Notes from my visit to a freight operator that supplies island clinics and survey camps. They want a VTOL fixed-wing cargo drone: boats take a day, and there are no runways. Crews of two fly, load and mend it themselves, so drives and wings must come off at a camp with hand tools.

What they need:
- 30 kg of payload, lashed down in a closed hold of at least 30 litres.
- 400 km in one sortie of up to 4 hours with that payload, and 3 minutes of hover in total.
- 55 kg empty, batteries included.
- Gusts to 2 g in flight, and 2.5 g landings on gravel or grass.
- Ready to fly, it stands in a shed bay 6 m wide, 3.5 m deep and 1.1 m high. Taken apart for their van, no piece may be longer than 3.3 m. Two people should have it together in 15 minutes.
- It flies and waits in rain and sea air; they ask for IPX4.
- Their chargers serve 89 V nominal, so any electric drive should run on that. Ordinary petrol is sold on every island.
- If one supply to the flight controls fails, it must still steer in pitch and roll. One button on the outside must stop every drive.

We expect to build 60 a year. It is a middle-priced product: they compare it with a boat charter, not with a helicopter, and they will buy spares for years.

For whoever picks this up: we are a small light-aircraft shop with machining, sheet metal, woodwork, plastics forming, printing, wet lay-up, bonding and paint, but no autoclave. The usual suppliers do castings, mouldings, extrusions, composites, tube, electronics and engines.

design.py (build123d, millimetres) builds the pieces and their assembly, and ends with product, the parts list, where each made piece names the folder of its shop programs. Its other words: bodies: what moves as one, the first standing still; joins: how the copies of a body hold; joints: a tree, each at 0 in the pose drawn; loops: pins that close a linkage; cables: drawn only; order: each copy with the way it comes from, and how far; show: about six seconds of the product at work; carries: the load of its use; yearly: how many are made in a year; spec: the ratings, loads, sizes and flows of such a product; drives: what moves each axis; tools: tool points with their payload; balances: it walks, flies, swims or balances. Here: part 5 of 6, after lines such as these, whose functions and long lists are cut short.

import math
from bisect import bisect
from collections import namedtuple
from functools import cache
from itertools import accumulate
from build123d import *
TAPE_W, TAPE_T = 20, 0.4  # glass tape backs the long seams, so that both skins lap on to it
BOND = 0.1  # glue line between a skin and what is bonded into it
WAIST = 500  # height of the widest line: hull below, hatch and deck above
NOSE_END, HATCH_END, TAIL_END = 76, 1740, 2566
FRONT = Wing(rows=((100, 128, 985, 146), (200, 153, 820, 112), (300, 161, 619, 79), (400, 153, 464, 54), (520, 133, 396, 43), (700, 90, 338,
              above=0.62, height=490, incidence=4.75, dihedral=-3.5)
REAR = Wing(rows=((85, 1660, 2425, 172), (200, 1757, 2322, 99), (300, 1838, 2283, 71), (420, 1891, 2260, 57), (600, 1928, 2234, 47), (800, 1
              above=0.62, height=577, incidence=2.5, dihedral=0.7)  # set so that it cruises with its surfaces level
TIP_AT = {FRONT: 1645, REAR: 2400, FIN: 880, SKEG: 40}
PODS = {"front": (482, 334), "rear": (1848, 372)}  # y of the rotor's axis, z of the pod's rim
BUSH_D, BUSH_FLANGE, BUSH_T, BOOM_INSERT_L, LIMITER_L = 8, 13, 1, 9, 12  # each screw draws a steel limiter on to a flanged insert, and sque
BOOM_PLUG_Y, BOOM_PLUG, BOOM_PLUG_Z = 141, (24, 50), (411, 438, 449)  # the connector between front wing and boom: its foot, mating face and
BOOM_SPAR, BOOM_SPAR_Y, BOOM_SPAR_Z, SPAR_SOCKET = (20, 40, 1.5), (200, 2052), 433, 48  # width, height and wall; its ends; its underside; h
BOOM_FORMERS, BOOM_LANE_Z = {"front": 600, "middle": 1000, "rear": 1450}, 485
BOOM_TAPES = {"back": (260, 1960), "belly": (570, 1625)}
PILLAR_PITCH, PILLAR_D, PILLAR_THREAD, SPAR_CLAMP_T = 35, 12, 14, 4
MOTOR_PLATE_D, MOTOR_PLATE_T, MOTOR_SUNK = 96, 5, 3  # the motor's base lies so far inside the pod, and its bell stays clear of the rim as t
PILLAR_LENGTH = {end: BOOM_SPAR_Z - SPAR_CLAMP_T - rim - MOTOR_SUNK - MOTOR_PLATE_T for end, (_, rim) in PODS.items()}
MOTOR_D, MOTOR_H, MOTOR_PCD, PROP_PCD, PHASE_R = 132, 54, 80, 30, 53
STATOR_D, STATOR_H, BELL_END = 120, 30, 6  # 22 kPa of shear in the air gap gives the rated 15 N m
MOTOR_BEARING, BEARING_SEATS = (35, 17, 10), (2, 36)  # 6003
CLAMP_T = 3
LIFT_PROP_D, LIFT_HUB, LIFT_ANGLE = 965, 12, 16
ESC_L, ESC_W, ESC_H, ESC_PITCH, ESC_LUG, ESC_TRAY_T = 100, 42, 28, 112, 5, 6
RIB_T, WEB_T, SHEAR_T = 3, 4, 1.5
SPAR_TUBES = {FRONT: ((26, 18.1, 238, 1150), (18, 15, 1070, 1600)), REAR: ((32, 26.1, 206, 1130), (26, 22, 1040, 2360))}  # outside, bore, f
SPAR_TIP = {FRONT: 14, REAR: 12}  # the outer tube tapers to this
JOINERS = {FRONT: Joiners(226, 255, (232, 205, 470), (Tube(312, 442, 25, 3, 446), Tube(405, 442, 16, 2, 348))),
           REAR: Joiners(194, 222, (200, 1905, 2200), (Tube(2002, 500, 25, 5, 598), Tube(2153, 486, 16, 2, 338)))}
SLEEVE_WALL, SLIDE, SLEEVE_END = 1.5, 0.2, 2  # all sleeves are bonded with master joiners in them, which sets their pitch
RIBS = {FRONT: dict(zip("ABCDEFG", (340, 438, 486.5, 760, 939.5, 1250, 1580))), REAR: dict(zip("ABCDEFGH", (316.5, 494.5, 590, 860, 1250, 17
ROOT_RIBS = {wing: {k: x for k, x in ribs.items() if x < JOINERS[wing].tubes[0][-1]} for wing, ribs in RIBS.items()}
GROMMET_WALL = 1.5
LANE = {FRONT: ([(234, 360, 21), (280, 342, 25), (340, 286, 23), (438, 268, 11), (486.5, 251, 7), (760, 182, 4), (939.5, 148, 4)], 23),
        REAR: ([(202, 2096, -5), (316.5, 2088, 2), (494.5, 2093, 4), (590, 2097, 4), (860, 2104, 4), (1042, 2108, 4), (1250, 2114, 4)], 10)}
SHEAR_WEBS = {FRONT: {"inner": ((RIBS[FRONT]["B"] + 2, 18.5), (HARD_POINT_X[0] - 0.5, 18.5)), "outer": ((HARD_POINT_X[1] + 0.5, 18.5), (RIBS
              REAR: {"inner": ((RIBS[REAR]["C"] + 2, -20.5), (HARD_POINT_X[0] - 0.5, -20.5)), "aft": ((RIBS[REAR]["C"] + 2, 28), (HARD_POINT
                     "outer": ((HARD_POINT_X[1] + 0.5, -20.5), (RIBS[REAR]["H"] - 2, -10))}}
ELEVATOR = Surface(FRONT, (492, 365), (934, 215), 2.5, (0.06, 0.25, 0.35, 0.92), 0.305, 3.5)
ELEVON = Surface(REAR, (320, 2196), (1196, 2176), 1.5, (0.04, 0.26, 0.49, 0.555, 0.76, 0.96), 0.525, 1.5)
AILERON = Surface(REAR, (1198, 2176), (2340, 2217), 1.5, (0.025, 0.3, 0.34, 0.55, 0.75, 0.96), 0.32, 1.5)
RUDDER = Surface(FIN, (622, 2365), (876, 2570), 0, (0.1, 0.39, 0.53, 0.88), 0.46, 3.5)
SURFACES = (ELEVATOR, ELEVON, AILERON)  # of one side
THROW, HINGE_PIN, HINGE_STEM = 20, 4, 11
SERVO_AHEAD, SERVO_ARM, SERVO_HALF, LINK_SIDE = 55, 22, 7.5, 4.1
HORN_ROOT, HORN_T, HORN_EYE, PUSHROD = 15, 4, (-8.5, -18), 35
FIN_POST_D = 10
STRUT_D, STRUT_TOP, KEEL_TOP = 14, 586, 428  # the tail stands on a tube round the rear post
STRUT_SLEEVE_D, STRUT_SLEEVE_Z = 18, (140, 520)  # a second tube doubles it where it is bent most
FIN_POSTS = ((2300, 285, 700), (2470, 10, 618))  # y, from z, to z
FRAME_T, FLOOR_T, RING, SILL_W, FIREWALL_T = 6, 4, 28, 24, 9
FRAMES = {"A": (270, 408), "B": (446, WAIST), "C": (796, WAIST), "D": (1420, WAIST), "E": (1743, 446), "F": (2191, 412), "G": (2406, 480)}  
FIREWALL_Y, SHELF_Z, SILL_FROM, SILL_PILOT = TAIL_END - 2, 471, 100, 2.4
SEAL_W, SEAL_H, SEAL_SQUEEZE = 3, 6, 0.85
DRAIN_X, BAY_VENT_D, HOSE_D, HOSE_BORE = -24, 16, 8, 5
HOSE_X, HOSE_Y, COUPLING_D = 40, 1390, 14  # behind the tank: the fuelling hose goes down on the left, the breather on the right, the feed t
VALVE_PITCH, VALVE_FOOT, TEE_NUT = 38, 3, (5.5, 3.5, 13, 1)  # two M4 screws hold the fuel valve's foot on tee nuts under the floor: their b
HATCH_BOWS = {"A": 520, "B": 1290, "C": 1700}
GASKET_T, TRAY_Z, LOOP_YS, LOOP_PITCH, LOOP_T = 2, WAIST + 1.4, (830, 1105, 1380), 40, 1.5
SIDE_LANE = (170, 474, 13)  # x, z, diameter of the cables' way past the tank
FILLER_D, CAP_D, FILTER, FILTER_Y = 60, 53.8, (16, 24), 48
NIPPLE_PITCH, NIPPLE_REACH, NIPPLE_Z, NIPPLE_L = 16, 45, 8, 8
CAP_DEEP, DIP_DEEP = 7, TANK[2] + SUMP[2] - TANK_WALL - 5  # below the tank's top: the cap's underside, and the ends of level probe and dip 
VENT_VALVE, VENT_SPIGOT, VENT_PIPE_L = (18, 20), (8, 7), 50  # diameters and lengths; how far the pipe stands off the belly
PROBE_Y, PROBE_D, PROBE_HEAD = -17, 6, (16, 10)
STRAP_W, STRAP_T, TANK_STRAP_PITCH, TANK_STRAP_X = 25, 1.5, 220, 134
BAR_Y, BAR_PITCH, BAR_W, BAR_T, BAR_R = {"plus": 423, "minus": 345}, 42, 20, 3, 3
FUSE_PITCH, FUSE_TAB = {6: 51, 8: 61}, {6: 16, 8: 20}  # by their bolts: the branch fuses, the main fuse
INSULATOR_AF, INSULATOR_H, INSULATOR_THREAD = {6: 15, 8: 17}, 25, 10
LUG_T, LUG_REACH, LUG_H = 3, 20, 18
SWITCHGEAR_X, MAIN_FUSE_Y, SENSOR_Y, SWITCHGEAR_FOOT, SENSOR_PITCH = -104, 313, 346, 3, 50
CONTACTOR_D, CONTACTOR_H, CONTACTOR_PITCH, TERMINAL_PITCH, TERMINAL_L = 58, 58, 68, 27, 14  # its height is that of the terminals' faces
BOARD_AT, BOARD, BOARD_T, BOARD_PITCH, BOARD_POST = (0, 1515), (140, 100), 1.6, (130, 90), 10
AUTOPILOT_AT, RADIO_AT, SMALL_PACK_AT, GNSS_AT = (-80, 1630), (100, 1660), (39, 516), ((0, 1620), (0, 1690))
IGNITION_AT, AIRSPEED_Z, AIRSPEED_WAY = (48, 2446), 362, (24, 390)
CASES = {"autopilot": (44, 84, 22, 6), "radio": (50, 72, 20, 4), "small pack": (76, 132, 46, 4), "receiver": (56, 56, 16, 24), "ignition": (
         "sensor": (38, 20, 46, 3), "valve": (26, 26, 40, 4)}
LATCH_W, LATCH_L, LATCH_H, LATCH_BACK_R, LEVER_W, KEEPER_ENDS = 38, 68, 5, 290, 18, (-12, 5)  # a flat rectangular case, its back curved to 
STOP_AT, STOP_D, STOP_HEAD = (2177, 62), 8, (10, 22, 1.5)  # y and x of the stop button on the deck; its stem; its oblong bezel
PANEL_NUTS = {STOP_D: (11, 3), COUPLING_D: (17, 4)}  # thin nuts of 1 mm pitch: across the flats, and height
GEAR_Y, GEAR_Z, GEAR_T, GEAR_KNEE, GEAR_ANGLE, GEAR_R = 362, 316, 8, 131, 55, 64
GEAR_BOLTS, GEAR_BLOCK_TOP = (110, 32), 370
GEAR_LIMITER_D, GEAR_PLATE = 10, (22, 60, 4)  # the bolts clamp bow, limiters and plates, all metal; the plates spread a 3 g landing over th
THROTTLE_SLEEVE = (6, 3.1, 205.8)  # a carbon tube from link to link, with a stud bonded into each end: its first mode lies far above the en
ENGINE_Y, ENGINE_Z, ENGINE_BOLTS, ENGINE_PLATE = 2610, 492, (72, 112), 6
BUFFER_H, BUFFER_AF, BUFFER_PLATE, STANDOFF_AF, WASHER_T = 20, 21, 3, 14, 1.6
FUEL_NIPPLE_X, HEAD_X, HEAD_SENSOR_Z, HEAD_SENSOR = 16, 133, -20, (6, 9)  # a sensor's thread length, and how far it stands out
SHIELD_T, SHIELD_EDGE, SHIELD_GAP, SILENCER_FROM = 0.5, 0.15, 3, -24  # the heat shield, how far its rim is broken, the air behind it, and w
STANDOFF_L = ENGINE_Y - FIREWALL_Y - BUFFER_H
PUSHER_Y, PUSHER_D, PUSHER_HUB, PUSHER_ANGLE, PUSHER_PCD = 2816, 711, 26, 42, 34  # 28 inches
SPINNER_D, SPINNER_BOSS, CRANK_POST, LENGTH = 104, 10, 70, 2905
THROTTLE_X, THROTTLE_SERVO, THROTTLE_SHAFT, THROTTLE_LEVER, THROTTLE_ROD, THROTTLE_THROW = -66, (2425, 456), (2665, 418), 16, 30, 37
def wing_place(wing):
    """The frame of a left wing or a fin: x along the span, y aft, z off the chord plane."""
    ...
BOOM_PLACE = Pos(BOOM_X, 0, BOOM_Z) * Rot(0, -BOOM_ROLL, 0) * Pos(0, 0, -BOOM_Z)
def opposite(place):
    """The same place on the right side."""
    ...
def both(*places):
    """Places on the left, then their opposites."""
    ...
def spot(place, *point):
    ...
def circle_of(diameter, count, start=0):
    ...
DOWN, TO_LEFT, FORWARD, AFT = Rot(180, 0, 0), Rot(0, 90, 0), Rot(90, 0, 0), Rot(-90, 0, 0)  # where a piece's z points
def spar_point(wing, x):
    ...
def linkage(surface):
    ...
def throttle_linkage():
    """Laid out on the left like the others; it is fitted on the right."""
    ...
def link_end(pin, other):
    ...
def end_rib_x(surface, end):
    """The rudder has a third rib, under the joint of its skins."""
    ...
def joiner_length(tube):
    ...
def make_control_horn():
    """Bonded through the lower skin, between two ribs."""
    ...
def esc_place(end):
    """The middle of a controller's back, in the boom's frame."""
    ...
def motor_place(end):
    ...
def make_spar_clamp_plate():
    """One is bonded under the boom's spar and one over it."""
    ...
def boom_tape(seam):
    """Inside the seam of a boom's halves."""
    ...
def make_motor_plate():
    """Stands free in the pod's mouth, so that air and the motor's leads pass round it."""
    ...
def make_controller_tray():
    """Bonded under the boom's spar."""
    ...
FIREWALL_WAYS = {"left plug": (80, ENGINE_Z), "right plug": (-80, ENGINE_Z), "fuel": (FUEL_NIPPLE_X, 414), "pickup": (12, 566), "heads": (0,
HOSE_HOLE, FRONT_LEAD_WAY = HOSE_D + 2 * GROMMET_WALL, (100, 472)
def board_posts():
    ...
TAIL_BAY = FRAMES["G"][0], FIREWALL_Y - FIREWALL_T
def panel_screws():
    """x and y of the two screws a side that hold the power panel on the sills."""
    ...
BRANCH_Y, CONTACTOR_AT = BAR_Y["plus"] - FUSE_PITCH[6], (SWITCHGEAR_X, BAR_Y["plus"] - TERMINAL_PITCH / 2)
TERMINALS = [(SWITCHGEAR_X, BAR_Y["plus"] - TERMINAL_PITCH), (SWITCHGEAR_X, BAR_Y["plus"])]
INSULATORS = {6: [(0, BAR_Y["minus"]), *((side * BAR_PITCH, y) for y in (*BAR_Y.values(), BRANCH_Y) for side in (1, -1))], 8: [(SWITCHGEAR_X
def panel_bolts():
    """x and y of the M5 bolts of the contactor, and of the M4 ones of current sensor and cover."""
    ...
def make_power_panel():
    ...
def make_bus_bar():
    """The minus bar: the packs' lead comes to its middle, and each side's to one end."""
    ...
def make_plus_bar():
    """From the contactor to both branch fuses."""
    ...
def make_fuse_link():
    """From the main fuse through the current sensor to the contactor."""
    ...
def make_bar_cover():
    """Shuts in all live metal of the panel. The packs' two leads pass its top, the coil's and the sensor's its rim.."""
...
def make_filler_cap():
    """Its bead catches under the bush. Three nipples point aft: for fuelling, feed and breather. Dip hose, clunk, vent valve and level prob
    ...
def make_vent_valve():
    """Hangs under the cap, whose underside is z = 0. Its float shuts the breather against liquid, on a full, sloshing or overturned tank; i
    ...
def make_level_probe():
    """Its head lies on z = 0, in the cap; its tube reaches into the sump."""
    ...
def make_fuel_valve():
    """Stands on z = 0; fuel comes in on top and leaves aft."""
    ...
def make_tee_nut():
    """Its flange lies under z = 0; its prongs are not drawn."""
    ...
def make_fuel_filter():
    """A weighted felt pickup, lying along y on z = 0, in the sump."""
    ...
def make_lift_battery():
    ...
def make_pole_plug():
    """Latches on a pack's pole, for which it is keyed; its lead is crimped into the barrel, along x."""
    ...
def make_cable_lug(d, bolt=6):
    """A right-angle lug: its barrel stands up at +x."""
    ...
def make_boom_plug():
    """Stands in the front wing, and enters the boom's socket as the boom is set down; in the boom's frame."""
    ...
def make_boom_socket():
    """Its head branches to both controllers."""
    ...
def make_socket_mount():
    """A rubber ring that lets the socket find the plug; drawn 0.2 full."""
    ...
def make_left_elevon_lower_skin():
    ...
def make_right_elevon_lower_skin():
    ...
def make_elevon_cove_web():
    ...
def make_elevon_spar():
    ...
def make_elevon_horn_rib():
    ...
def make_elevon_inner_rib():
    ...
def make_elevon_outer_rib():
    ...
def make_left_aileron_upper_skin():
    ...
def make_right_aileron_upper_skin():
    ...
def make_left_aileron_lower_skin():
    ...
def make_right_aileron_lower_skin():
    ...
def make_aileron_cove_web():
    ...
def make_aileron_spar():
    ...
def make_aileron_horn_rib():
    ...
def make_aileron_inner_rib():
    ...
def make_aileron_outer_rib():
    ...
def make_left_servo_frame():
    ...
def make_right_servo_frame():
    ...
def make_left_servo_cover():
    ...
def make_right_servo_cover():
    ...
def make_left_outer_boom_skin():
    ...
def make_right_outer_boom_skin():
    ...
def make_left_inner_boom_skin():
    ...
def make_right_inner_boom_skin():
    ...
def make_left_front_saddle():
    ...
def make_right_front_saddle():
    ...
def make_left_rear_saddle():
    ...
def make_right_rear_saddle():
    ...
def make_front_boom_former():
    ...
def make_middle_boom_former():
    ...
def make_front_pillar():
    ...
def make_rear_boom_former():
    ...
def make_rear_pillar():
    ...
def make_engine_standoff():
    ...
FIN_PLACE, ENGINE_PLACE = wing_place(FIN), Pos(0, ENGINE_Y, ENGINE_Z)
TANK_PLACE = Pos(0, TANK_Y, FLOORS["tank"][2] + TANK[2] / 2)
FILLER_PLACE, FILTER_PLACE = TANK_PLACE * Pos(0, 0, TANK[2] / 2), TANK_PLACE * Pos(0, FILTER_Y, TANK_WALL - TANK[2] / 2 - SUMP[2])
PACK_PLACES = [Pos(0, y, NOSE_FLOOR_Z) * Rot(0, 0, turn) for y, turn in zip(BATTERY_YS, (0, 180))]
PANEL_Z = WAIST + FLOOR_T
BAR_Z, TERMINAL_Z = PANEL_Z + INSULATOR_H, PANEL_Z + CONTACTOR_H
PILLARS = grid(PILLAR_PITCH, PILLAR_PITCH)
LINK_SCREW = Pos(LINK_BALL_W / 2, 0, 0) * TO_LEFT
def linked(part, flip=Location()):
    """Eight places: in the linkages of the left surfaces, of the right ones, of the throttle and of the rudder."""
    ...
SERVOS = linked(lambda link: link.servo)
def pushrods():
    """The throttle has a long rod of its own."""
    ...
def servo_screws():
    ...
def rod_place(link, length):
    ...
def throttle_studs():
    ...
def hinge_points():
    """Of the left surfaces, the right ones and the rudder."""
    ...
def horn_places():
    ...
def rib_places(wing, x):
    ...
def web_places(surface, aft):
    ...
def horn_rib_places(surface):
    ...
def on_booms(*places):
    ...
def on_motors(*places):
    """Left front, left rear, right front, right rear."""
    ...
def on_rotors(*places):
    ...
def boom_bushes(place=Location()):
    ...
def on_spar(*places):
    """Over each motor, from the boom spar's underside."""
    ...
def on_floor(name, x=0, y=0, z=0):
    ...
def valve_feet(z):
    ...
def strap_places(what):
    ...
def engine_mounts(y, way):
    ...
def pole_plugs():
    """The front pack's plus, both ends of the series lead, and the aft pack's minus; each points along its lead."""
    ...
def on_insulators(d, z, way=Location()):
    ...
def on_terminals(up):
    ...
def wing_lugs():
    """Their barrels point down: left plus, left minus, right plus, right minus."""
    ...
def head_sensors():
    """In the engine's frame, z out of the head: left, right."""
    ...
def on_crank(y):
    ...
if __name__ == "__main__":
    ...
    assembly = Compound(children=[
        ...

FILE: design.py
        wing_place(REAR) * make_left_elevon_lower_skin(),  # Left elevon lower skin-1
        opposite(wing_place(REAR)) * make_right_elevon_lower_skin(),  # Right elevon lower skin-1
        *[place * make_elevon_cove_web() for place in web_places(ELEVON, -1)],  # Elevon cove web
        *[place * make_elevon_spar() for place in web_places(ELEVON, 1)],  # Elevon spar
        *[place * make_elevon_horn_rib() for place in horn_rib_places(ELEVON)],  # Elevon horn rib
        *[place * make_elevon_inner_rib() for place in rib_places(ELEVON.wing, end_rib_x(ELEVON, "inner"))],  # Elevon inner rib
        *[place * make_elevon_outer_rib() for place in rib_places(ELEVON.wing, end_rib_x(ELEVON, "outer"))],  # Elevon outer rib
        wing_place(REAR) * make_left_aileron_upper_skin(),  # Left aileron upper skin-1
        opposite(wing_place(REAR)) * make_right_aileron_upper_skin(),  # Right aileron upper skin-1
        wing_place(REAR) * make_left_aileron_lower_skin(),  # Left aileron lower skin-1
        opposite(wing_place(REAR)) * make_right_aileron_lower_skin(),  # Right aileron lower skin-1
        *[place * make_aileron_cove_web() for place in web_places(AILERON, -1)],  # Aileron cove web
        *[place * make_aileron_spar() for place in web_places(AILERON, 1)],  # Aileron spar
        *[place * make_aileron_horn_rib() for place in horn_rib_places(AILERON)],  # Aileron horn rib
        *[place * make_aileron_inner_rib() for place in rib_places(AILERON.wing, end_rib_x(AILERON, "inner"))],  # Aileron inner rib
        *[place * make_aileron_outer_rib() for place in rib_places(AILERON.wing, end_rib_x(AILERON, "outer"))],  # Aileron outer rib
        *[place * make_hinge_fork() for place in hinge_points()],  # Hinge fork
        *[place * make_hinge_tongue() for place in hinge_points()],  # Hinge tongue
        *[place * make_left_servo_frame() for place in SERVOS[:3]],  # Left servo frame
        *[place * make_right_servo_frame() for place in SERVOS[3:-1]],  # Right servo frame
        *[place * make_left_servo_cover() for place in SERVOS[:3]],  # Left servo cover
        *[place * make_right_servo_cover() for place in SERVOS[3:]],  # Right servo cover
        *[place * make_servo_case() for place in linked(lambda link: link.servo, Rot(0, 180, 0))],  # Servo case
        *[place * make_servo_output() for place in linked(lambda link: link.servo, Rot(0, 0, 180))],  # Servo output

        *[place * make_screw("tapping", 2.2, 16) for place in servo_screws()],  # Servo screw
        *[place * make_control_horn() for place in horn_places()],  # Control horn
        *[place * make_ball_link() for place in linked(lambda link: link_end(link.arm_pin, link.horn_pin)) + linked(lambda link: link_end(link.horn_pin, link.arm_pin))],  # Ball link
        *[place * make_link_ball() for place in linked(lambda link: link.arm_pin) + linked(lambda link: link.horn_pin)],  # Link ball
        *[place * make_screw("button", 3, 10) for place in linked(lambda link: link.arm_pin * LINK_SCREW) + linked(lambda link: link.horn_pin * LINK_SCREW)],  # Link screw
        *[place * make_threaded_rod(PUSHROD) for place in pushrods()],  # Pushrod
        *[place * make_threaded_rod(THROTTLE_ROD) for place in throttle_studs()],  # Throttle rod
        opposite(rod_place(throttle_linkage(), -THROTTLE_SLEEVE[2])) * make_tube(*THROTTLE_SLEEVE),  # Throttle sleeve-1

        BOOM_PLACE * make_left_outer_boom_skin(),  # Left outer boom skin-1
        opposite(BOOM_PLACE) * make_right_outer_boom_skin(),  # Right outer boom skin-1
        BOOM_PLACE * make_left_inner_boom_skin(),  # Left inner boom skin-1
        opposite(BOOM_PLACE) * make_right_inner_boom_skin(),  # Right inner boom skin-1
        BOOM_PLACE * make_left_front_saddle(),  # Left front saddle-1
        opposite(BOOM_PLACE) * make_right_front_saddle(),  # Right front saddle-1
        BOOM_PLACE * make_left_rear_saddle(),  # Left rear saddle-1
        opposite(BOOM_PLACE) * make_right_rear_saddle(),  # Right rear saddle-1
        *[place * make_boom_spar() for place in on_booms(Location())],  # Boom spar
        *[place * boom_tape("back") for place in on_booms(Location())],  # Boom back tape
        *[place * boom_tape("belly") for place in on_booms(Location())],  # Boom belly tape
        *[place * make_front_boom_former() for place in on_booms(Pos(0, BOOM_FORMERS["front"], 0))],  # Front boom former
        *[place * make_middle_boom_former() for place in on_booms(Pos(0, BOOM_FORMERS["middle"], 0))],  # Middle boom former
        *[place * make_rear_boom_former() for place in on_booms(Pos(0, BOOM_FORMERS["rear"], 0))],  # Rear boom former
        *[place * make_spar_clamp_plate() for place in on_spar(Pos(0, 0, -SPAR_CLAMP_T), Pos(0, 0, BOOM_SPAR[1]))],  # Spar clamp plate
        *[place * make_tube(9, 5.3, BOOM_SPAR[1]) for place in on_spar(*(Pos(*at) for at in PILLARS))],  # Spar spacer
        *[place * make_front_pillar() for place in on_booms(*(motor_place("front") * Pos(*at, MOTOR_PLATE_T) for at in PILLARS))],  # Front pillar
        *[place * make_rear_pillar() for place in on_booms(*(motor_place("rear") * Pos(*at, MOTOR_PLATE_T) for at in PILLARS))],  # Rear pillar
        *[place * make_boom_plug() for place in on_booms(Pos(0, BOOM_PLUG_Y, 0))],  # Boom plug
        *[place * make_boom_socket() for place in on_booms(Pos(0, BOOM_PLUG_Y, 0))],  # Boom socket
        *[place * make_socket_mount() for place in on_booms(Pos(0, BOOM_PLUG_Y, 0))],  # Socket mount
        *[place * make_flanged_bush(BOOM_INSERT_L, 5) for place in boom_bushes(DOWN)],  # Boom insert
        *[place * make_flanged_bush(LIMITER_L, 5.3) for place in boom_bushes()],  # Boom limiter
        *[place * make_screw("cap", 5, 20) for place in boom_bushes(Pos(0, 0, LIMITER_L))],  # Boom screw
        *[place * make_motor_plate() for place in on_motors(Location())],  # Motor plate
        *[place * make_screw("sunk", 5, 12) for place in on_motors(*(Pos(*at) * DOWN for at in PILLARS))],  # Pillar screw
        *[place * make_screw("cap", 5, 60) for place in on_spar(*(Pos(*at, BOOM_SPAR[1] + SPAR_CLAMP_T) for at in PILLARS))],  # Pod screw
        *[place * make_motor_base() for place in on_motors(Location())],  # Motor base
        *[place * make_motor_stator() for place in on_motors(Location())],  # Motor stator
        *[place * make_tube(*MOTOR_BEARING) for place in on_motors(*(Pos(0, 0, -z - MOTOR_BEARING[2]) for z in BEARING_SEATS))],  # Motor bearing
        *[place * make_motor_bell() for place in on_rotors(Location())],  # Motor bell
        *[place * make_screw("cap", 5, 12) for place in on_motors(*(Pos(*at, MOTOR_PLATE_T) for at in circle_of(MOTOR_PCD, 4, 45)))],  # Motor screw
        *[place * make_lift_propeller(1) for place in on_rotors(Pos(0, 0, -MOTOR_H - LIFT_HUB / 2))[::3]],  # Anticlockwise propeller
        *[place * make_lift_propeller(-1) for place in on_rotors(Pos(0, 0, -MOTOR_H - LIFT_HUB / 2))[1:3]],  # Clockwise propeller
        *[place * make_rotor_clamp_plate() for place in on_rotors(Pos(0, 0, -MOTOR_H - LIFT_HUB) * DOWN)],  # Rotor clamp plate
        *[place * make_screw("cap", 4, 20) for place in on_rotors(*(Pos(*at, -MOTOR_H - LIFT_HUB - CLAMP_T) * DOWN for at in circle_of(PROP_PCD, 4, 45)))],  # Rotor screw
        *[place * make_controller_tray() for place in on_booms(*map(esc_place, PODS))],  # Controller tray
        *[place * make_speed_controller() for place in on_booms(*map(esc_place, PODS))],  # Speed controller
        *[place * make_screw("cap", 4, 10) for place in on_booms(*(esc_place(end) * Pos(0, side * ESC_PITCH / 2, -ESC_LUG) * DOWN for end in PODS for side in (1, -1)))],  # Controller screw

        *[place * make_grommet(HOSE_D, FIREWALL_T) for place in (Pos(x, FIREWALL_Y, z) * AFT for x, z in FIREWALL_WAYS.values())],  # Grommet
        *[place * make_buffer() for place in engine_mounts(FIREWALL_Y, AFT)],  # Engine buffer
        *[place * make_washer(6, "large") for place in engine_mounts(FIREWALL_Y - FIREWALL_T, FORWARD)],  # Buffer washer
        *[place * make_nut(6) for place in engine_mounts(FIREWALL_Y - FIREWALL_T - WASHER_T, FORWARD)],  # Buffer nut
        *[place * make_engine_standoff() for place in engine_mounts(FIREWALL_Y + BUFFER_H, AFT)],  # Engine standoff
        *[place * make_screw("cap", 6, 16) for place in engine_mounts(ENGINE_Y + ENGINE_PLATE, AFT)],  # Engine screw
        ENGINE_PLACE * make_engine(),  # Engine-1
        ENGINE_PLACE * make_silencer(1),  # Left silencer-1
        ENGINE_PLACE * make_silencer(-1),  # Right silencer-1
        *[ENGINE_PLACE * place * make_head_sensor() for place in head_sensors()],  # Head sensor
        Pos(THROTTLE_X, *THROTTLE_SHAFT) * make_throttle_lever(),  # Throttle lever-1
        on_crank(ENGINE_Y) * make_crankshaft(),  # Crankshaft-1
        on_crank(ENGINE_Y + CRANK_FLANGE) * make_spinner_plate(),  # Spinner plate-1
        on_crank(PUSHER_Y + PUSHER_HUB / 2) * DOWN * make_pusher(),  # Pusher propeller-1
        on_crank(PUSHER_Y + PUSHER_HUB) * make_pusher_clamp_plate(),  # Pusher clamp plate-1
        *[place * make_screw("cap", 5, 40) for place in (on_crank(PUSHER_Y + PUSHER_HUB + CLAMP_T) * Pos(*at) for at in circle_of(PUSHER_PCD, 6))],  # Pusher screw
        on_crank(PUSHER_Y) * make_spinner_cone(),  # Spinner cone-1
        on_crank(ENGINE_Y + CRANK_FLANGE + CRANK_POST + SPINNER_BOSS) * make_screw("cap", 5, 20),  # Spinner screw-1
        Pos(*IGNITION_AT, SHELF_Z) * make_case(*CASES["ignition"]),  # Ignition box-1
        TANK_PLACE * make_fuel_tank(),  # Fuel tank-1
        FILLER_PLACE * make_filler_cap(),  # Filler cap-1
        FILLER_PLACE * Pos(-NIPPLE_PITCH, 0, -CAP_DEEP) * make_vent_valve(),  # Vent valve-1
        FILLER_PLACE * Pos(0, PROBE_Y, NIPPLE_Z - PROBE_HEAD[1] / 2) * make_level_probe(),  # Level probe-1
        FILLER_PLACE * make_tank_bush(FILLER_D, CAP_D),  # Filler bush-1
        on_floor("tank", 0, HOSE_Y) * make_fuel_valve(),  # Fuel valve-1
        *[place * make_tee_nut() for place in valve_feet(-FLOOR_T)],  # Valve nut
        *[place * make_screw("cap", 4, 10) for place in valve_feet(VALVE_FOOT)],  # Valve screw
        *[place * make_strap("tank") for place in strap_places("tank")],  # Tank strap
        FILTER_PLACE * make_fuel_filter(),  # Fuel filter-1

        *[place * make_lift_battery() for place in PACK_PLACES],  # Lift battery
        *[place * make_pole_plug() for place in pole_plugs()],  # Pole plug
        *[place * make_strap("battery") for place in strap_places("battery")],  # Battery strap
        *[place * make_strap("avionics") for place in strap_places("avionics")],  # Avionics strap
        Pos(0, 0, WAIST) * make_power_panel(),  # Power panel-1
        *[place * make_screw("tapping", 2.9, 13) for place in both(*(Pos(*at, PANEL_Z) for at in panel_screws()))],  # Panel screw
        *[place * make_insulator(6) for place in on_insulators(6, PANEL_Z)],  # Bar insulator
        *[place * make_insulator(8) for place in on_insulators(8, PANEL_Z)],  # Fuse insulator
        *[place * make_washer(6) for place in on_insulators(6, WAIST, DOWN)],  # Bar insulator washer
        *[place * make_washer(8) for place in on_insulators(8, WAIST, DOWN)],  # Fuse insulator washer
        *[place * make_screw("button", 6, 12) for place in on_insulators(6, WAIST - WASHER_T, DOWN)],  # Bar insulator screw
        *[place * make_screw("button", 8, 14) for place in on_insulators(8, WAIST - WASHER_T, DOWN)],  # Fuse insulator screw
        Pos(0, BAR_Y["minus"], BAR_Z) * make_bus_bar(),  # Bus bar-1
        Pos(*TERMINALS[1], TERMINAL_Z) * make_plus_bar(),  # Plus bar-1
        Pos(*TERMINALS[0], TERMINAL_Z) * Rot(0, 0, -90) * make_fuse_link(),  # Fuse link-1
        Pos(0, BAR_Y["minus"], BAR_Z + BAR_T) * Rot(0, 0, 90) * make_cable_lug(16),  # Feed lug-1
        Pos(*INSULATORS[8][0], BAR_Z + LUG_T) * make_cable_lug(16, 8),  # Fuse lug-1
        *[place * make_cable_lug(13) for place in wing_lugs()],  # Cable lug
        *[place * make_fuse(6) for place in both(Pos(BAR_PITCH, BRANCH_Y + FUSE_PITCH[6] / 2, BAR_Z + BAR_T))],  # Branch fuse
        Pos(SWITCHGEAR_X + FUSE_PITCH[8] / 2, MAIN_FUSE_Y, BAR_Z) * Rot(0, 0, 90) * make_fuse(8),  # Main fuse-1
        *[place * make_washer(6, "conical") for place in on_insulators(6, BAR_Z + BAR_T + LUG_T)],  # Bar washer
        *[place * make_washer(8, "conical") for place in on_insulators(8, BAR_Z + BAR_T + LUG_T) + on_terminals(BAR_T)],  # Terminal washer
        *[place * make_bolt(6, 16) for place in on_insulators(6, BAR_Z + BAR_T + LUG_T + WASHERS["conical"][6][2])],  # Bar bolt
        *[place * make_bolt(8, 16) for place in on_insulators(8, BAR_Z + BAR_T + LUG_T + WASHERS["conical"][8][2])],  # Fuse bolt
        *[place * make_nut(8) for place in on_terminals(BAR_T + WASHERS["conical"][8][2])],  # Bar nut
        Pos(*CONTACTOR_AT, PANEL_Z) * make_contactor(),  # Contactor-1
        *[place * make_screw("cap", 5, 16) for place in (Pos(*at, PANEL_Z + SWITCHGEAR_FOOT) for at in panel_bolts()[0])],  # Contactor bolt
        *[place * make_nut(5) for place in (Pos(*at, WAIST) * DOWN for at in panel_bolts()[0])],  # Contactor nut
        Pos(SWITCHGEAR_X, SENSOR_Y, PANEL_Z) * make_current_sensor(),  # Current sensor-1
        Pos(0, 0, PANEL_Z) * make_bar_cover(),  # Bar cover-1
        *[place * make_screw("cap", 4, 16) for place in (Pos(*at, PANEL_Z + SWITCHGEAR_FOOT) for at in panel_bolts()[1])],  # Switchgear bolt
        *[place * make_nut(4) for place in (Pos(*at, WAIST) * DOWN for at in panel_bolts()[1])],  # Switchgear nut
        on_floor("avionics", *BOARD_AT, BOARD_POST) * make_avionics_board(),  # Avionics board-1
        *[place * make_hexagon(5.5, BOARD_POST, 3) for place in (on_floor("avionics", *at) for at in board_posts())],  # Board post
        *[place * make_screw("button", 3, 8) for place in (on_floor("avionics", *at, -FLOOR_T) * DOWN for at in board_posts())],  # Post screw
        *[place * make_screw("button", 3, 6) for place in (on_floor("avionics", *at, BOARD_POST + BOARD_T) for at in board_posts())],  # Board screw
        on_floor("avionics", *AUTOPILOT_AT) * make_case(*CASES["autopilot"]),  # Autopilot-1
        on_floor("avionics", *RADIO_AT) * make_case(*CASES["radio"]),  # Radio-1
        *[place * make_case(*CASES["small pack"]) for place in both(on_floor("battery", *SMALL_PACK_AT))],  # Avionics battery
        *[place * make_case(*CASES["receiver"]) for place in (on_floor("avionics", *at) for at in GNSS_AT)],  # Satellite receiver
        Pos(0, FRAMES["A"][0] - FRAME_T, AIRSPEED_Z) * FORWARD * make_case(*CASES["airspeed"]),  # Airspeed sensor-1
    ])


# ================================================================ the product: pieces
SIDES = {1: "Left", 2: "Right"}  # a copy's number, and its side
WINGS = {FRONT: "Front", REAR: "Rear"}
CONTROLS = {ELEVATOR: "Elevator", ELEVON: "Elevon", AILERON: "Aileron"}
# Diagonal rotors turn alike, so that their torque and their inward lean steer in yaw together, with 0.09 N m for each newton of thrust. With both propellers of a boom
# of one hand, 0.036 would be left, and each roll would yaw it by 0.054; so the front propellers have the other hand
ROTORS = {"left front rotor": "Anticlockwise propeller-1", "left rear rotor": "Clockwise propeller-1", "right front rotor": "Clockwise propeller-2", "right rear rotor": "Anticlockwise propeller-2"}
LIFT_MOTOR = f"brushless outrunner motor {MOTOR_D} x {MOTOR_H}, stator {STATOR_D} x {STATOR_H}, 24S 89 V, KV 65, 10 kW"
ENGINE = "two-stroke petrol motor, flat twin 170 cc, 13 kW at 7500 rpm, with carburettor, throttle return spring and silencers"
SERVO = "digital wing servo 15 mm, steel gears, 8.4 V 3 A, 3 N m, 0.12 s for 60 degrees"
BOOM_CONNECTOR = "keyed blind-mate connector 50 x 24, two 10 mm contacts 300 A and 3 signal pins"
LIFT_PACK = "lithium polymer pack 12S 44.4 V 22 Ah 25 C, with protection, thermistor, touch-proof poles and their latching plugs"
METAL_RIBS = [f"{name} rib {k}" for wing, name in WINGS.items() for k in ROOT_RIBS[wing]]
# Plywood that faces the open hinge gaps and end gaps is sealed with paint on faces and edges.
WEATHER_WOOD = [*(f"{name} {part}" for name in (*CONTROLS.values(), "Rudder") for part in ("cove web", "spar", "inner rib", "outer rib")), "Front rib C", "Front rib E", "Rear rib H", "Fin rib F"]


def made(material, finish, *names):
    return {name: {"folder": name.lower().replace(" ", "_"), "material": material, "finish": finish} for name in names}


def handed(*names):
    return [f"{side} {name}" for name in names for side in SIDES.values()]


def unit(name, finish, material, grams, **more):
    return {"bought": name, "finish": finish, "material": material, "grams": grams, **more}


def tapped(d, start, end, male=False, pitch=None):
    return {"male": male, "d": d, "pitch": pitch or {3: 0.5, 4: 0.7, 5: 0.8, 6: 1, 8: 1.25}[d], "from": list(start), "to": list(end)}


def carbon(name, volume):
    return unit(name, "black plastic", "carbon fibre", round(1.55e-3 * volume))


def carbon_tube(d, bore, length, more=""):
    section = f"roll-wrapped carbon tube {d:g} x {bore:g}" if bore else f"pultruded carbon rod {d:g}"
    return carbon(f"{section}, {length:.0f} long{more}", math.pi / 4 * (d * d - bore * bore) * length)


def wing_tubes(wing):
    name, stiff = WINGS[wing], ", high modulus 170 GPa"
    (d, bore, inner), (butt, butt_bore, outer) = ((d, bore, (spar_point(wing, last) - spar_point(wing, first)).length) for d, bore, first, last in SPAR_TUBES[wing])
    wall = (butt - butt_bore) / 2
    tubes = {f"{name} inner spar": carbon_tube(d, bore, inner, stiff),
             f"{name} outer spar": carbon(f"tapered carbon tube {butt} to {SPAR_TIP[wing]}, wall {wall:g}, {outer:.0f} long{stiff}", math.pi * ((butt + SPAR_TIP[wing]) / 2 - wall) * wall * outer)}
    for which, (kind, tube) in enumerate(zip(("main", "drag"), JOINERS[wing].tubes)):
        tubes[f"{name} {kind} joiner"] = carbon_tube(tube.d, tube.d - 2 * tube.wall, joiner_length(tube), ", ground to h9, ends chamfered")
        for where, more in ("body", ""), ("wing", ", one end plugged"):
            tubes[f"{name} {kind} {where} sleeve"] = carbon_tube(tube.d + 2 * SLEEVE_WALL, tube.d + SLIDE, sleeve_length(wing, which, where), more)
    return tubes


def glass_tape(wide, length):
    return unit(f"woven glass tape {wide} wide, laid wet in epoxy", "white fabric", "fabric", round(1.6e-3 * wide * TAPE_T * length), flexible=True)


def threaded(piece, *threads):
    pieces[piece]["threads"] = list(threads)


pieces = {
    **made("PPSU", "white paint", "Hull", "Deck", *handed("skeg skin")),
    **made("PPSU", "white plastic", "Sill"),
    **made("PC", "white paint", "Hatch", *handed("fin fairing", "fin skin", "rudder skin", "rudder foot skin", "outer boom skin", "inner boom skin"),
           *handed(*(f"{part.lower()} {level} skin" for part in (*WINGS.values(), *CONTROLS.values()) for level in ("upper", "lower")))),
    **made("PC", "clear", *(f"{name} {which} web" for wing, name in WINGS.items() for which in SHEAR_WEBS[wing])),
    **made("PA12", "white paint", "Nose cone", "Fin tip", "Skeg shoe", "Gear pad", *handed("front tip", "rear tip", "servo cover")),
    **made("PA12", "grey plastic", "Gear block", "Fin post collar", "Strut collar", "Keel", "Bar cover", "Rudder servo frame",
           *handed("front root block", "rear root block", "front hard point", "rear hard point", "front saddle", "rear saddle", "servo frame")),
    **made("plywood", "plywood", *(f"Frame {k}" for k in "ABEFG"), "Nose floor", "Battery floor", "Avionics floor", *(f"Hatch bow {k}" for k in HATCH_BOWS), *(f"Fin rib {k}" for k in "ABCDE"),
           *(f"{name} rib {k}" for wing, name in WINGS.items() for k in RIBS[wing] if f"{name} rib {k}" not in METAL_RIBS + WEATHER_WOOD),
           *(f"{name} horn rib" for name in CONTROLS.values()), "Rudder horn rib", "Rudder joint rib",
           "Tail shelf", "Root plate", "Side plate", "Latch backing", *(f"{name.title()} boom former" for name in BOOM_FORMERS)),
    **made("plywood", "white paint", "Firewall", "Frame C", "Frame D", "Tank floor", "Payload tray", "Tail bow", *WEATHER_WOOD),
    **made("stainless steel 304", "steel", "Heat shield"),
    **made("aluminium 7075-T6", "light grey paint", "Gear bow"),
    **made("aluminium 6061-T6", "aluminium", "Motor plate", "Controller tray", "Control horn", "Front pillar", "Rear pillar", "Tail pillar", "Engine standoff", "Pusher clamp plate", "Rotor clamp plate",
           "Spar clamp plate", "Gear plate", "Main lock ring", "Drag lock ring", *METAL_RIBS),
    **made("phenolic laminate", "brown plastic", "Power panel"),
    **made("copper", "copper", "Bus bar", "Plus bar", "Fuse link"),
    **made("HDPE", "white plastic", "Fuel tank"),
    **made("FR4", "green plastic", "Avionics board"),

    **wing_tubes(FRONT), **wing_tubes(REAR),
    **{f"{name} fin post": carbon_tube(FIN_POST_D, 0, high - low) for name, (_, low, high) in zip(("Front", "Rear"), FIN_POSTS)},
    "Tail strut": carbon_tube(STRUT_D, FIN_POST_D + BOND, STRUT_TOP - FIN_POSTS[1][1]),
    "Strut sleeve": carbon_tube(STRUT_SLEEVE_D, STRUT_D + BOND, STRUT_SLEEVE_Z[1] - STRUT_SLEEVE_Z[0]),
    "Boom spar": carbon("roll-wrapped carbon box tube {} x {} x {}, {} long".format(*BOOM_SPAR, BOOM_SPAR_Y[1] - BOOM_SPAR_Y[0]), make_boom_spar().volume),
    **{piece: glass_tape(TAPE_W, TIP_AT[wing] - JOINERS[wing].web[0]) for wing, name in WINGS.items() for piece in handed(f"{name.lower()} nose tape")},
    **{f"Boom {seam} tape": glass_tape(TAPE_W, last - first) for seam, (first, last) in BOOM_TAPES.items()},
    **{piece: glass_tape(2 * TAPE_W, TAIL_END - HATCH_END) for piece in handed("deck tape")},
    "Throttle sleeve": carbon_tube(*THROTTLE_SLEEVE),
    "Spar spacer": unit(f"aluminium spacer 9 x 5.3 x {BOOM_SPAR[1]}", "aluminium", "aluminium", 4.5),
    "Shield spacer": unit(f"stainless spacer 15 x 5.3 x {SHIELD_GAP}", "steel", "stainless steel", 3.7),
    "Boom insert": unit(f"flanged bond-in insert M5, {BUSH_D} x {BOOM_INSERT_L}, stainless", "steel", "stainless steel", 3, threads=[tapped(5, (0, 0, 0), (0, 0, BOOM_INSERT_L))]),
    **{f"{name} limiter": unit(f"flanged compression limiter for M5, {BUSH_D} x {length}, stainless", "steel", "stainless steel", length / 4)
       for name, length in (("Boom", LIMITER_L), ("Frame", FRAME_T + BUSH_T), ("Firewall", FIREWALL_T + BUSH_T))},
    "Gear limiter": unit(f"aluminium spacer {GEAR_LIMITER_D} x 6.4 x {GEAR_BLOCK_TOP - GEAR_Z}", "aluminium", "aluminium", 7),
    **{name: unit(f"large washer ISO 7093 M{d}, stainless", "steel", "stainless steel", grams) for name, d, grams in (("Module washer", 5, 1.5), ("Buffer washer", 6, 2.8))},
    **{name: unit(f"conical spring washer DIN 6796 M{d}", "steel", "steel", grams) for name, d, grams in (("Bar washer", 6, 1.4), ("Terminal washer", 8, 3.1))},
    "Lashing loop": unit(f"footman loop for {STRAP_W} webbing, stainless", "steel", "stainless steel", 7),
    "Tray gasket": unit(f"self-adhesive NBR foam tape {GASKET_T} thick", "black foam", "foam", 9),
    "Motor base": unit(LIFT_MOTOR, "black paint", "aluminium", 175, threads=[tapped(5, (*at, 0), (*at, -8)) for at in circle_of(MOTOR_PCD, 4, 45)]),
    "Motor stator": unit(LIFT_MOTOR, "copper", "steel", 960),
    "Motor bearing": unit(LIFT_MOTOR, "steel", "steel", 39),
    "Motor bell": unit(LIFT_MOTOR, "black paint", "aluminium", 500, threads=[tapped(4, (*at, -MOTOR_H), (*at, BELL_END - MOTOR_H)) for at in circle_of(PROP_PCD, 4, 45)]),
    "Anticlockwise propeller": unit("carbon propeller 38 x 16 inch, anticlockwise", "black plastic", "carbon fibre", 210),
    "Clockwise propeller": unit("carbon propeller 38 x 16 inch, clockwise", "black plastic", "carbon fibre", 210),
    "Speed controller": unit("potted brushless speed controller, 24S 100 V 150 A, isolated CAN with switched termination, with plug-in leads", "aluminium", "aluminium", 330),
    "Engine": unit(ENGINE, "aluminium", "aluminium", 2800, threads=[tapped(4, place.position, spot(place, 0, 0, -HEAD_SENSOR[0] - 2)) for place in head_sensors()]),
    "Head sensor": unit("screw-in temperature sensor Pt1000, M4, to 300 C", "steel", "stainless steel", 2.6, threads=[tapped(4, (0, 0, 0), (0, 0, -HEAD_SENSOR[0]), True)]),
    "Crankshaft": unit(ENGINE, "steel", "steel", 700, threads=[*(tapped(5, (*at, CRANK_FLANGE), (*at, CRANK_FLANGE - 10)) for at in circle_of(PUSHER_PCD, 6)),
                                                               tapped(5, (0, 0, CRANK_FLANGE + CRANK_POST), (0, 0, CRANK_FLANGE + CRANK_POST - 14))]),
    "Throttle lever": unit(ENGINE, "steel", "steel", 15, threads=[tapped(3, (1.5, 0, THROTTLE_LEVER), (-1.5, 0, THROTTLE_LEVER))]),
    **{name: unit(ENGINE, "aluminium", "aluminium", 220) for name in handed("silencer")},
    "Grommet": unit(f"split cable grommet for an {HOSE_HOLE:g} hole, FKM", "black rubber", "rubber", 1),
    **{f"{name} grommet": unit(f"push-in cable grommet, hole {hole:g}, NBR", "black rubber", "rubber", 1) for name, hole in (("Vent", HOSE_HOLE), ("Deck", HOSE_HOLE), ("Hose", HOSE_HOLE), ("Lane", SIDE_LANE[2] + 2 * GROMMET_WALL))},

    **{f"{name} grommet": unit(f"push-in cable grommet for a {LANE[wing][1] + 2 * GROMMET_WALL:g} hole, NBR", "black rubber", "rubber", 1) for wing, name in WINGS.items()},
    "Engine buffer": unit(f"rubber buffer 20 x 20 with hexagon plates {BUFFER_AF} and M6 studs, NBR", "black rubber", "rubber", 28, threads=[tapped(6, (0, 0, 0), (0, 0, -18), True), tapped(6, (0, 0, BUFFER_H), (0, 0, BUFFER_H + 10), True)]),
    "Pusher propeller": unit("carbon pusher propeller 28 x 20 inch", "black plastic", "carbon fibre", 230),
    "Spinner plate": unit("spinner back plate 104", "black paint", "aluminium", 70),
    "Spinner cone": unit("carbon spinner cone 104", "black plastic", "carbon fibre", 50),
    "Ignition box": unit("twin capacitor ignition 6 to 8.4 V 1 A, with tachometer output", "aluminium", "aluminium", 190),
    "Filler cap": unit(f"tank stopper {CAP_D:.0f} with three hose nipples 5 and a probe port", "black plastic", "acetal", 75),
    "Vent valve": unit("float and roll-over vent valve 18 for petrol, with relief at 3 kPa", "white plastic", "acetal", 8),
    "Vent pipe": unit(f"stand-off fuel vent {VENT_PIPE_L} long, hose nipple 5", "aluminium", "aluminium", 3),
    "Level probe": unit(f"capacitive fuel level sensor {PROBE_D} x 155, 5 V 0.02 A, pulse output", "aluminium", "aluminium", 20),
    "Filler bush": unit(f"tank bush for a {FILLER_D} hole, NBR", "black rubber", "rubber", 5),
    **{name: unit(f"self-adhesive EPDM foam bead {SEAL_W} x {SEAL_H}", "black foam", "foam", grams) for name, grams in (("Hatch seal", 6), ("Front hatch seal", 1), ("Rear hatch seal", 2))},
    **{name: unit(f"right-angle crimp lug M{d} for {area} mm2, tinned copper", "steel", "copper", grams) for name, d, area, grams in (("Feed lug", 6, 50, 22), ("Fuse lug", 8, 50, 24), ("Cable lug", 6, 25, 15))},
    **{name: unit(f"stand-off insulator {INSULATOR_AF[d]} x {INSULATOR_H}, glass polyester, two brass inserts M{d}", "red plastic", "PBT-GF30", grams,
                  threads=[tapped(d, (0, 0, z), (0, 0, abs(z - INSULATOR_THREAD))) for z in (0, INSULATOR_H)]) for name, d, grams in (("Bar insulator", 6, 14), ("Fuse insulator", 8, 19))},
    **{name: unit(f"bolt-on fuse 125 V DC {amps} A, M{d} at {FUSE_PITCH[d]}", "white plastic", "ceramic", grams) for name, amps, d, grams in (("Branch fuse", 200, 6, 30), ("Main fuse", 400, 8, 50))},
    **{name: unit(BOOM_CONNECTOR, "black plastic", "PA6", 55) for name in ("Boom plug", "Boom socket")},
    "Socket mount": unit("floating mount for connector 50 x 24, NBR", "black rubber", "rubber", 3),
    "Fuel valve": unit("solenoid fuel shut-off valve 6 to 9 V 0.2 A, normally shut, FKM seals, hose nipples 5", "brass", "brass", 70),
    "Valve nut": unit("pronged tee nut M4, stainless", "steel", "stainless steel", 1.3, threads=[tapped(4, (0, 0, TEE_NUT[1]), (0, 0, -TEE_NUT[3]))]),
    "Fuelling coupling": unit(f"dry-break panel coupling {COUPLING_D} for petrol, FKM seals, hose nipple 5", "steel", "brass", 25, threads=[tapped(COUPLING_D, (0, 0, 0), (0, 0, -20), True, 1)]),
    "Fuel filter": unit("felt clunk filter 16 for petrol", "brass", "brass", 18),
    **{f"{what} strap": unit(f"{what.lower()} strap, webbing {STRAP_W} with cam buckle", "black fabric", "fabric", 45, flexible=True) for what in ("Tank", "Battery", "Avionics")},
    "Servo case": unit(SERVO, "black paint", "aluminium", 42),
    "Servo output": unit(SERVO, "aluminium", "aluminium", 4, threads=[tapped(3, (1.5, 0, -SERVO_ARM), (-1.5, 0, -SERVO_ARM))]),
    "Link ball": unit("steel ball link M3", "steel", "steel", 0.5),
    "Ball link": unit("steel ball link M3", "steel", "steel", 2, threads=[tapped(3, (0, 0, 17), (0, 0, 6))]),
    **{f"Hinge {half}": unit("aluminium hinge point 4, with barbed stems and a steel pin", "aluminium", "aluminium", 0.6) for half in ("fork", "tongue")},
    "Lift battery": unit(LIFT_PACK, "dark grey plastic", "lithium polymer", 4900),
    "Pole plug": unit(LIFT_PACK, "orange plastic", "PA6", 30),
    "Avionics battery": unit("lithium ion pack 2S6P 21700, 7.4 V 30 Ah, with protection and thermistor", "blue plastic", "lithium ion", 900),
    "Contactor": unit("sealed contactor 200 V 500 A with precharge, M8 studs, coil 6 to 9 V 0.5 A", "black plastic", "PA6", 430,
                      threads=[tapped(8, (0, y, CONTACTOR_H), (0, y, CONTACTOR_H + TERMINAL_L), True) for y in (TERMINAL_PITCH / 2, -TERMINAL_PITCH / 2)]),
    "Current sensor": unit("Hall current sensor to 600 A, 5 V 0.05 A, isolated CAN, with two thermistor inputs", "black plastic", "PA6", 50),
    **{f"Front {half}": unit("keyed blind-mate wing connector pair 36, plug floating in its flange, two 10 mm contacts 300 A and 6 signal pins", "black plastic", "PA6", 65) for half in ("socket", "plug")},
    **{f"Rear {half}": unit("keyed blind-mate wing connector pair 16, plug floating in its flange, 6 pins 7 A", "black plastic", "PA6", 10) for half in ("socket", "plug")},
    "Autopilot": unit("autopilot 5 V 0.6 A with two redundant supply inputs, three inertial units, barometer and compass", "dark grey plastic", "ABS", 75),
    "Radio": unit("data and control radio 5 V 0.5 A with aerial", "aluminium", "aluminium", 70),
    "Satellite receiver": unit("RTK satellite receiver 5 V 0.1 A with aerial", "black plastic", "ABS", 45),
    "Airspeed sensor": unit("differential pressure sensor 5 V 0.02 A", "black plastic", "ABS", 10),
    "Pitot probe": unit("pitot-static probe 4 on a mast", "aluminium", "aluminium", 8),
    "Stop button": unit(f"latching push switch with oblong key {STOP_HEAD[1]} x {STOP_HEAD[0]}, stem M{STOP_D}x1, two break contacts, 24 V 3 A, IP67", "black plastic", "PA6", 6,
                        threads=[tapped(STOP_D, (0, 0, 0), (0, 0, -22), True, 1)]),
    **{name: unit(f"thin panel nut M{d}x1, nickel-plated", "steel", "brass", grams, threads=[tapped(d, (0, 0, 0), (0, 0, PANEL_NUTS[d][1]), pitch=1)])
       for name, d, grams in (("Button nut", STOP_D, 1.4), ("Coupling nut", COUPLING_D, 3.3))},
    **{name: unit(f"flat draw latch {LATCH_W} wide with flush lever, safety button and keeper, anodised", "aluminium", "aluminium", grams) for name, grams in (("Latch", 32), ("Keeper", 6))},
    "Board post": unit("hexagon standoff M3x10", "brass", "brass", 2, threads=[tapped(3, (0, 0, 0), (0, 0, BOARD_POST))]),
    **{name: {"bought": size} for name, size in {
        "Latch screw": "TAPPING 2.9x9.5", "Panel screw": "TAPPING 2.9x13", "Plug screw": "TAPPING 2.9x13", "Tray screw": "TAPPING 2.9x16", "Servo screw": "TAPPING 2.2x16",
        "Gear bolt": "ISO4762 M6x80", "Gear washer": "ISO7089 M6", "Gear nut": "ISO7040 M6", "Lock screw": "ISO4762 M5x12", "Lock insert": "INSERT M5x8",
        "Module screw": "ISO4762 M5x20", "Keel insert": "INSERT M5x8", "Valve screw": "ISO4762 M4x10",
        "Link screw": "ISO7380 M3x10", "Pushrod": f"ROD M3x{PUSHROD}", "Throttle rod": f"ROD M3x{THROTTLE_ROD}",
        "Boom screw": "ISO4762 M5x20", "Pillar screw": "ISO10642 M5x12", "Pod screw": "ISO4762 M5x60", "Motor screw": "ISO4762 M5x12", "Rotor screw": "ISO4762 M4x20", "Controller screw": "ISO4762 M4x10",
        "Buffer nut": "ISO7040 M6", "Engine screw": "ISO4762 M6x16", "Pusher screw": "ISO4762 M5x40", "Spinner screw": "ISO4762 M5x20",
        "Bar bolt": "ISO4017 M6x16", "Fuse bolt": "ISO4017 M8x16", "Bar nut": "ISO4032 M8", "Contactor bolt": "ISO4762 M5x16", "Contactor nut": "ISO7040 M5",
        "Bar insulator screw": "ISO7380 M6x12", "Bar insulator washer": "ISO7089 M6", "Fuse insulator screw": "ISO7380 M8x14", "Fuse insulator washer": "ISO7089 M8",
        "Switchgear bolt": "ISO4762 M4x16", "Switchgear nut": "ISO10511 M4", "Post screw": "ISO7380 M3x8", "Board screw": "ISO7380 M3x6"}.items()},
}
for end, length in {**PILLAR_LENGTH, "tail": TAIL_BAY[1] - TAIL_BAY[0]}.items():
    threaded(f"{end.title()} pillar", tapped(5, (0, 0, 0), (0, 0, PILLAR_THREAD)), tapped(5, (0, 0, length), (0, 0, length - PILLAR_THREAD)))
threaded("Control horn", tapped(3, (HORN_T / 2, *HORN_EYE), (-HORN_T / 2, *HORN_EYE)))
threaded("Engine standoff", tapped(6, (0, 0, 0), (0, 0, STANDOFF_L)))
threaded("Controller tray", *(tapped(4, (0, y, 0), (0, y, ESC_TRAY_T)) for y in (ESC_PITCH / 2, -ESC_PITCH / 2)))


# ================================================================ the product: joints
def copies(name, count, block=1):
    """The block-th run of count copies."""
    return [f"{name}-{(block - 1) * count + k + 1}" for k in range(count)]


def numbers(vector, digits=2):
    return [round(value, digits) + 0 for value in Vector(vector)]


def pin(place, axis="x_dir"):
    return {"at": numbers(place.position, 3), "axis": numbers(getattr(Plane(place), axis), 6)}


LINKS = len(SERVOS)  # a linkage's parts at the horn are numbered so much after those at the servo
THROTTLE_LINK, RUDDER_LINK = LINKS - 1, LINKS


def servo_number(surface, side):
    return SURFACES.index(surface) + 3 * side - 2


def hinge_numbers(surface, side):
    shares = [each for each in SURFACES * side for _ in each.hinges]
    return [k + 1 for k, each in enumerate(shares) if each is surface][-len(surface.hinges):]


RUDDER_HINGES = [hinge_numbers(AILERON, 2)[-1] + k + 1 for k in range(len(RUDDER.hinges))]
RUDDER_RIBS = [*(f"Rudder {end} rib-1" for end in ("inner", "joint", "outer")), *copies("Rudder horn rib", 2)]
bodies, joints, loops, drives = {"frame": ["Hull-1"]}, [], [], []
for k, (name, blades) in enumerate(ROTORS.items(), 1):
    bodies[name] = [f"Motor bell-{k}", blades, f"Rotor clamp plate-{k}", *copies("Rotor screw", 4, k)]
    joints.append({"name": name, "type": "hinge", "on": "frame", "moves": name, **pin(on_motors(Location())[k - 1], "z_dir")})
    drives.append({"joint": name, "by": [f"Motor stator-{k}", f"Motor bell-{k}"], "rated": 15, "peak": 22, "speed": 27000})
bodies["pusher"] = ["Crankshaft-1", "Spinner plate-1", "Pusher propeller-1", "Pusher clamp plate-1", *copies("Pusher screw", 6), "Spinner cone-1", "Spinner screw-1"]
joints.append({"name": "pusher", "type": "hinge", "on": "frame", "moves": "pusher", **pin(on_crank(PUSHER_Y) * DOWN, "z_dir")})
drives.append({"joint": "pusher", "by": ["Engine-1", "Crankshaft-1"], "rated": 16, "peak": 18, "speed": 45000})

steered = {f"{hand} {name}".lower(): [*(f"{hand} {name.lower()} {level} skin-1" for level in ("upper", "lower")), *(f"{name} {part}-{side}" for part in ("spar", "inner rib", "outer rib")),
                                      *copies(f"{name} horn rib", 2, side), f"Control horn-{servo_number(surface, side)}", *(f"Hinge tongue-{n}" for n in hinge_numbers(surface, side))]
           for side, hand in SIDES.items() for surface, name in CONTROLS.items()} | {"throttle": ["Throttle lever-1"]}
steered["rudder"] = [*(f"{skin}-1" for skin in handed("rudder skin", "rudder foot skin")), "Rudder spar-1", *RUDDER_RIBS, "Control horn-7", *(f"Hinge tongue-{n}" for n in RUDDER_HINGES)]
for k, (name, axis, servo, arm_pin, horn_pin) in enumerate(zip(steered, *(linked(lambda link: link[part]) for part in range(4))), 1):
    throw, rated = (THROTTLE_THROW, 1) if name == "throttle" else (THROW, 1.5)
    bodies |= {name: [*steered[name], f"Link ball-{k + LINKS}", f"Link screw-{k + LINKS}"], f"{name} servo": [f"Servo output-{k}", f"Link ball-{k}", f"Link screw-{k}"],
               f"{name} rod": [*([*copies("Throttle rod", 2), "Throttle sleeve-1"] if name == "throttle" else [f"Pushrod-{k - (k == RUDDER_LINK)}"]), f"Ball link-{k}", f"Ball link-{k + LINKS}"]}
    joints += [{"name": name, "type": "hinge", "on": "frame", "moves": name, **pin(axis), "range": [-throw, throw]},
               {"name": f"{name} servo", "type": "hinge", "on": "frame", "moves": f"{name} servo", **pin(servo)},
               {"name": f"{name} rod", "type": "hinge", "on": f"{name} servo", "moves": f"{name} rod", **pin(arm_pin)}]
    loops.append({"between": [f"{name} rod", name], **pin(horn_pin)})
    drives.append({"joint": name, "by": [f"Servo case-{k}", f"Servo output-{k}"], "rated": rated, "peak": 2 * rated, "speed": 360})

# ================================================================ the product: order of assembly
ABOVE, BELOW, AHEAD, BEHIND, PORT, STARBOARD = (0, 0, 1), (0, 0, -1), (0, -1, 0), (0, 1, 0), (1, 0, 0), (-1, 0, 0)
joins = []


def put(what, way=ABOVE, travel=60, **joined):
    """One step. Each further word is a kind of join, with the copies that it is made to."""
    what = [what] if isinstance(what, str) else what
    joins.extend([copy, other, kind] for kind, others in joined.items() for copy in what for other in others)
    return {"put": what, "from": numbers(Vector(way).normalized(), 6), "travel": travel}


def bond(copy, *others):
    joins.extend([copy, other, "glue"] for other in others)


def lay(tapes, *skins):
    for tape in tapes:
        bond(tape, *skins)
    return {"put": tapes, "in_place": "poured"}


def group(name, steps, way, travel):
    return [{"group": name, "steps": steps}, put(f"@{name}", way, travel)]


def toward(place, side, *way):
    """A direction in a frame on the left, for either side."""
    x, y, z = spot(place, *way) - place.position
    return (x if side == 1 else -x, y, z)


def ball_link(k):
    return [f"Ball link-{k}", f"Link ball-{k}"]


def servo_steps(k, place, side):
    below, number = toward(place, side, *BELOW), k - 3 * (side - 1)
    return [put([f"Servo case-{k}", f"Servo output-{k}"], below), put(f"{SIDES[side]} servo cover-{number}", below), put([f"Servo screw-{k}", f"Servo screw-{k + LINKS}"], below, 30)]


def hang_steps(name, steps, surface, side, k):
    """A surface is built aside, and its hinges are pushed into the fixed web; servo and pushrod follow."""
    link = linkage(surface)
    out, along_rod = toward(link.axis, side, *PORT), toward(link_end(link.arm_pin, link.horn_pin), side, *ABOVE)
    pushrod = [put(ball_link(k)), put(f"Pushrod-{k - (surface is RUDDER)}", along_rod, 20, glue=[f"Ball link-{n}" for n in (k, k + LINKS)]),  # screwed in, and thread-locked once the surface is set level
               put(ball_link(k + LINKS), along_rod, 20)]
    fitted = [numbers(toward(link.axis, side, 0, WEB_T + 0.5, 0)), numbers(toward(wing_place(surface.wing), side, 0, 240 if surface is RUDDER else 120, 0))]
    return [{"group": name, "steps": steps}, {"put": [f"@{name}"], "path": fitted}, *servo_steps(k, link.servo, side),
            *group(f"{name} rod", pushrod, out, 20), put([f"Link screw-{k}", f"Link screw-{k + LINKS}"], out, 20)]


def surface_steps(surface, side):
    name, k, link = CONTROLS[surface], servo_number(surface, side), linkage(surface)
    skins, spar = [f"{SIDES[side]} {name.lower()} {level} skin-1" for level in ("lower", "upper")], f"{name} spar-{side}"
    up = toward(link.axis, side, *ABOVE)
    ribs, hinges = [*(f"{name} {end} rib-{side}" for end in ("inner", "outer")), *copies(f"{name} horn rib", 2, side)], hinge_numbers(surface, side)
    for n in hinges:
        bond(f"Hinge tongue-{n}", spar)
        bond(f"Hinge fork-{n}", f"{name} cove web-{side}")
    body = [put(skins[0]), put(spar, up, glue=skins[:1]), put(ribs, up, glue=skins[:1]), put(skins[1], up, glue=[skins[0], spar, *ribs]),
            put(f"Control horn-{k}", toward(link.axis, side, *BELOW), glue=[skins[0], spar, *ribs[2:]]),
            *(put([f"Hinge fork-{n}", f"Hinge tongue-{n}"], toward(link.axis, side, *AHEAD), 30) for n in hinges)]
    return hang_steps(f"{SIDES[side]} {name}".lower(), body, surface, side, k)
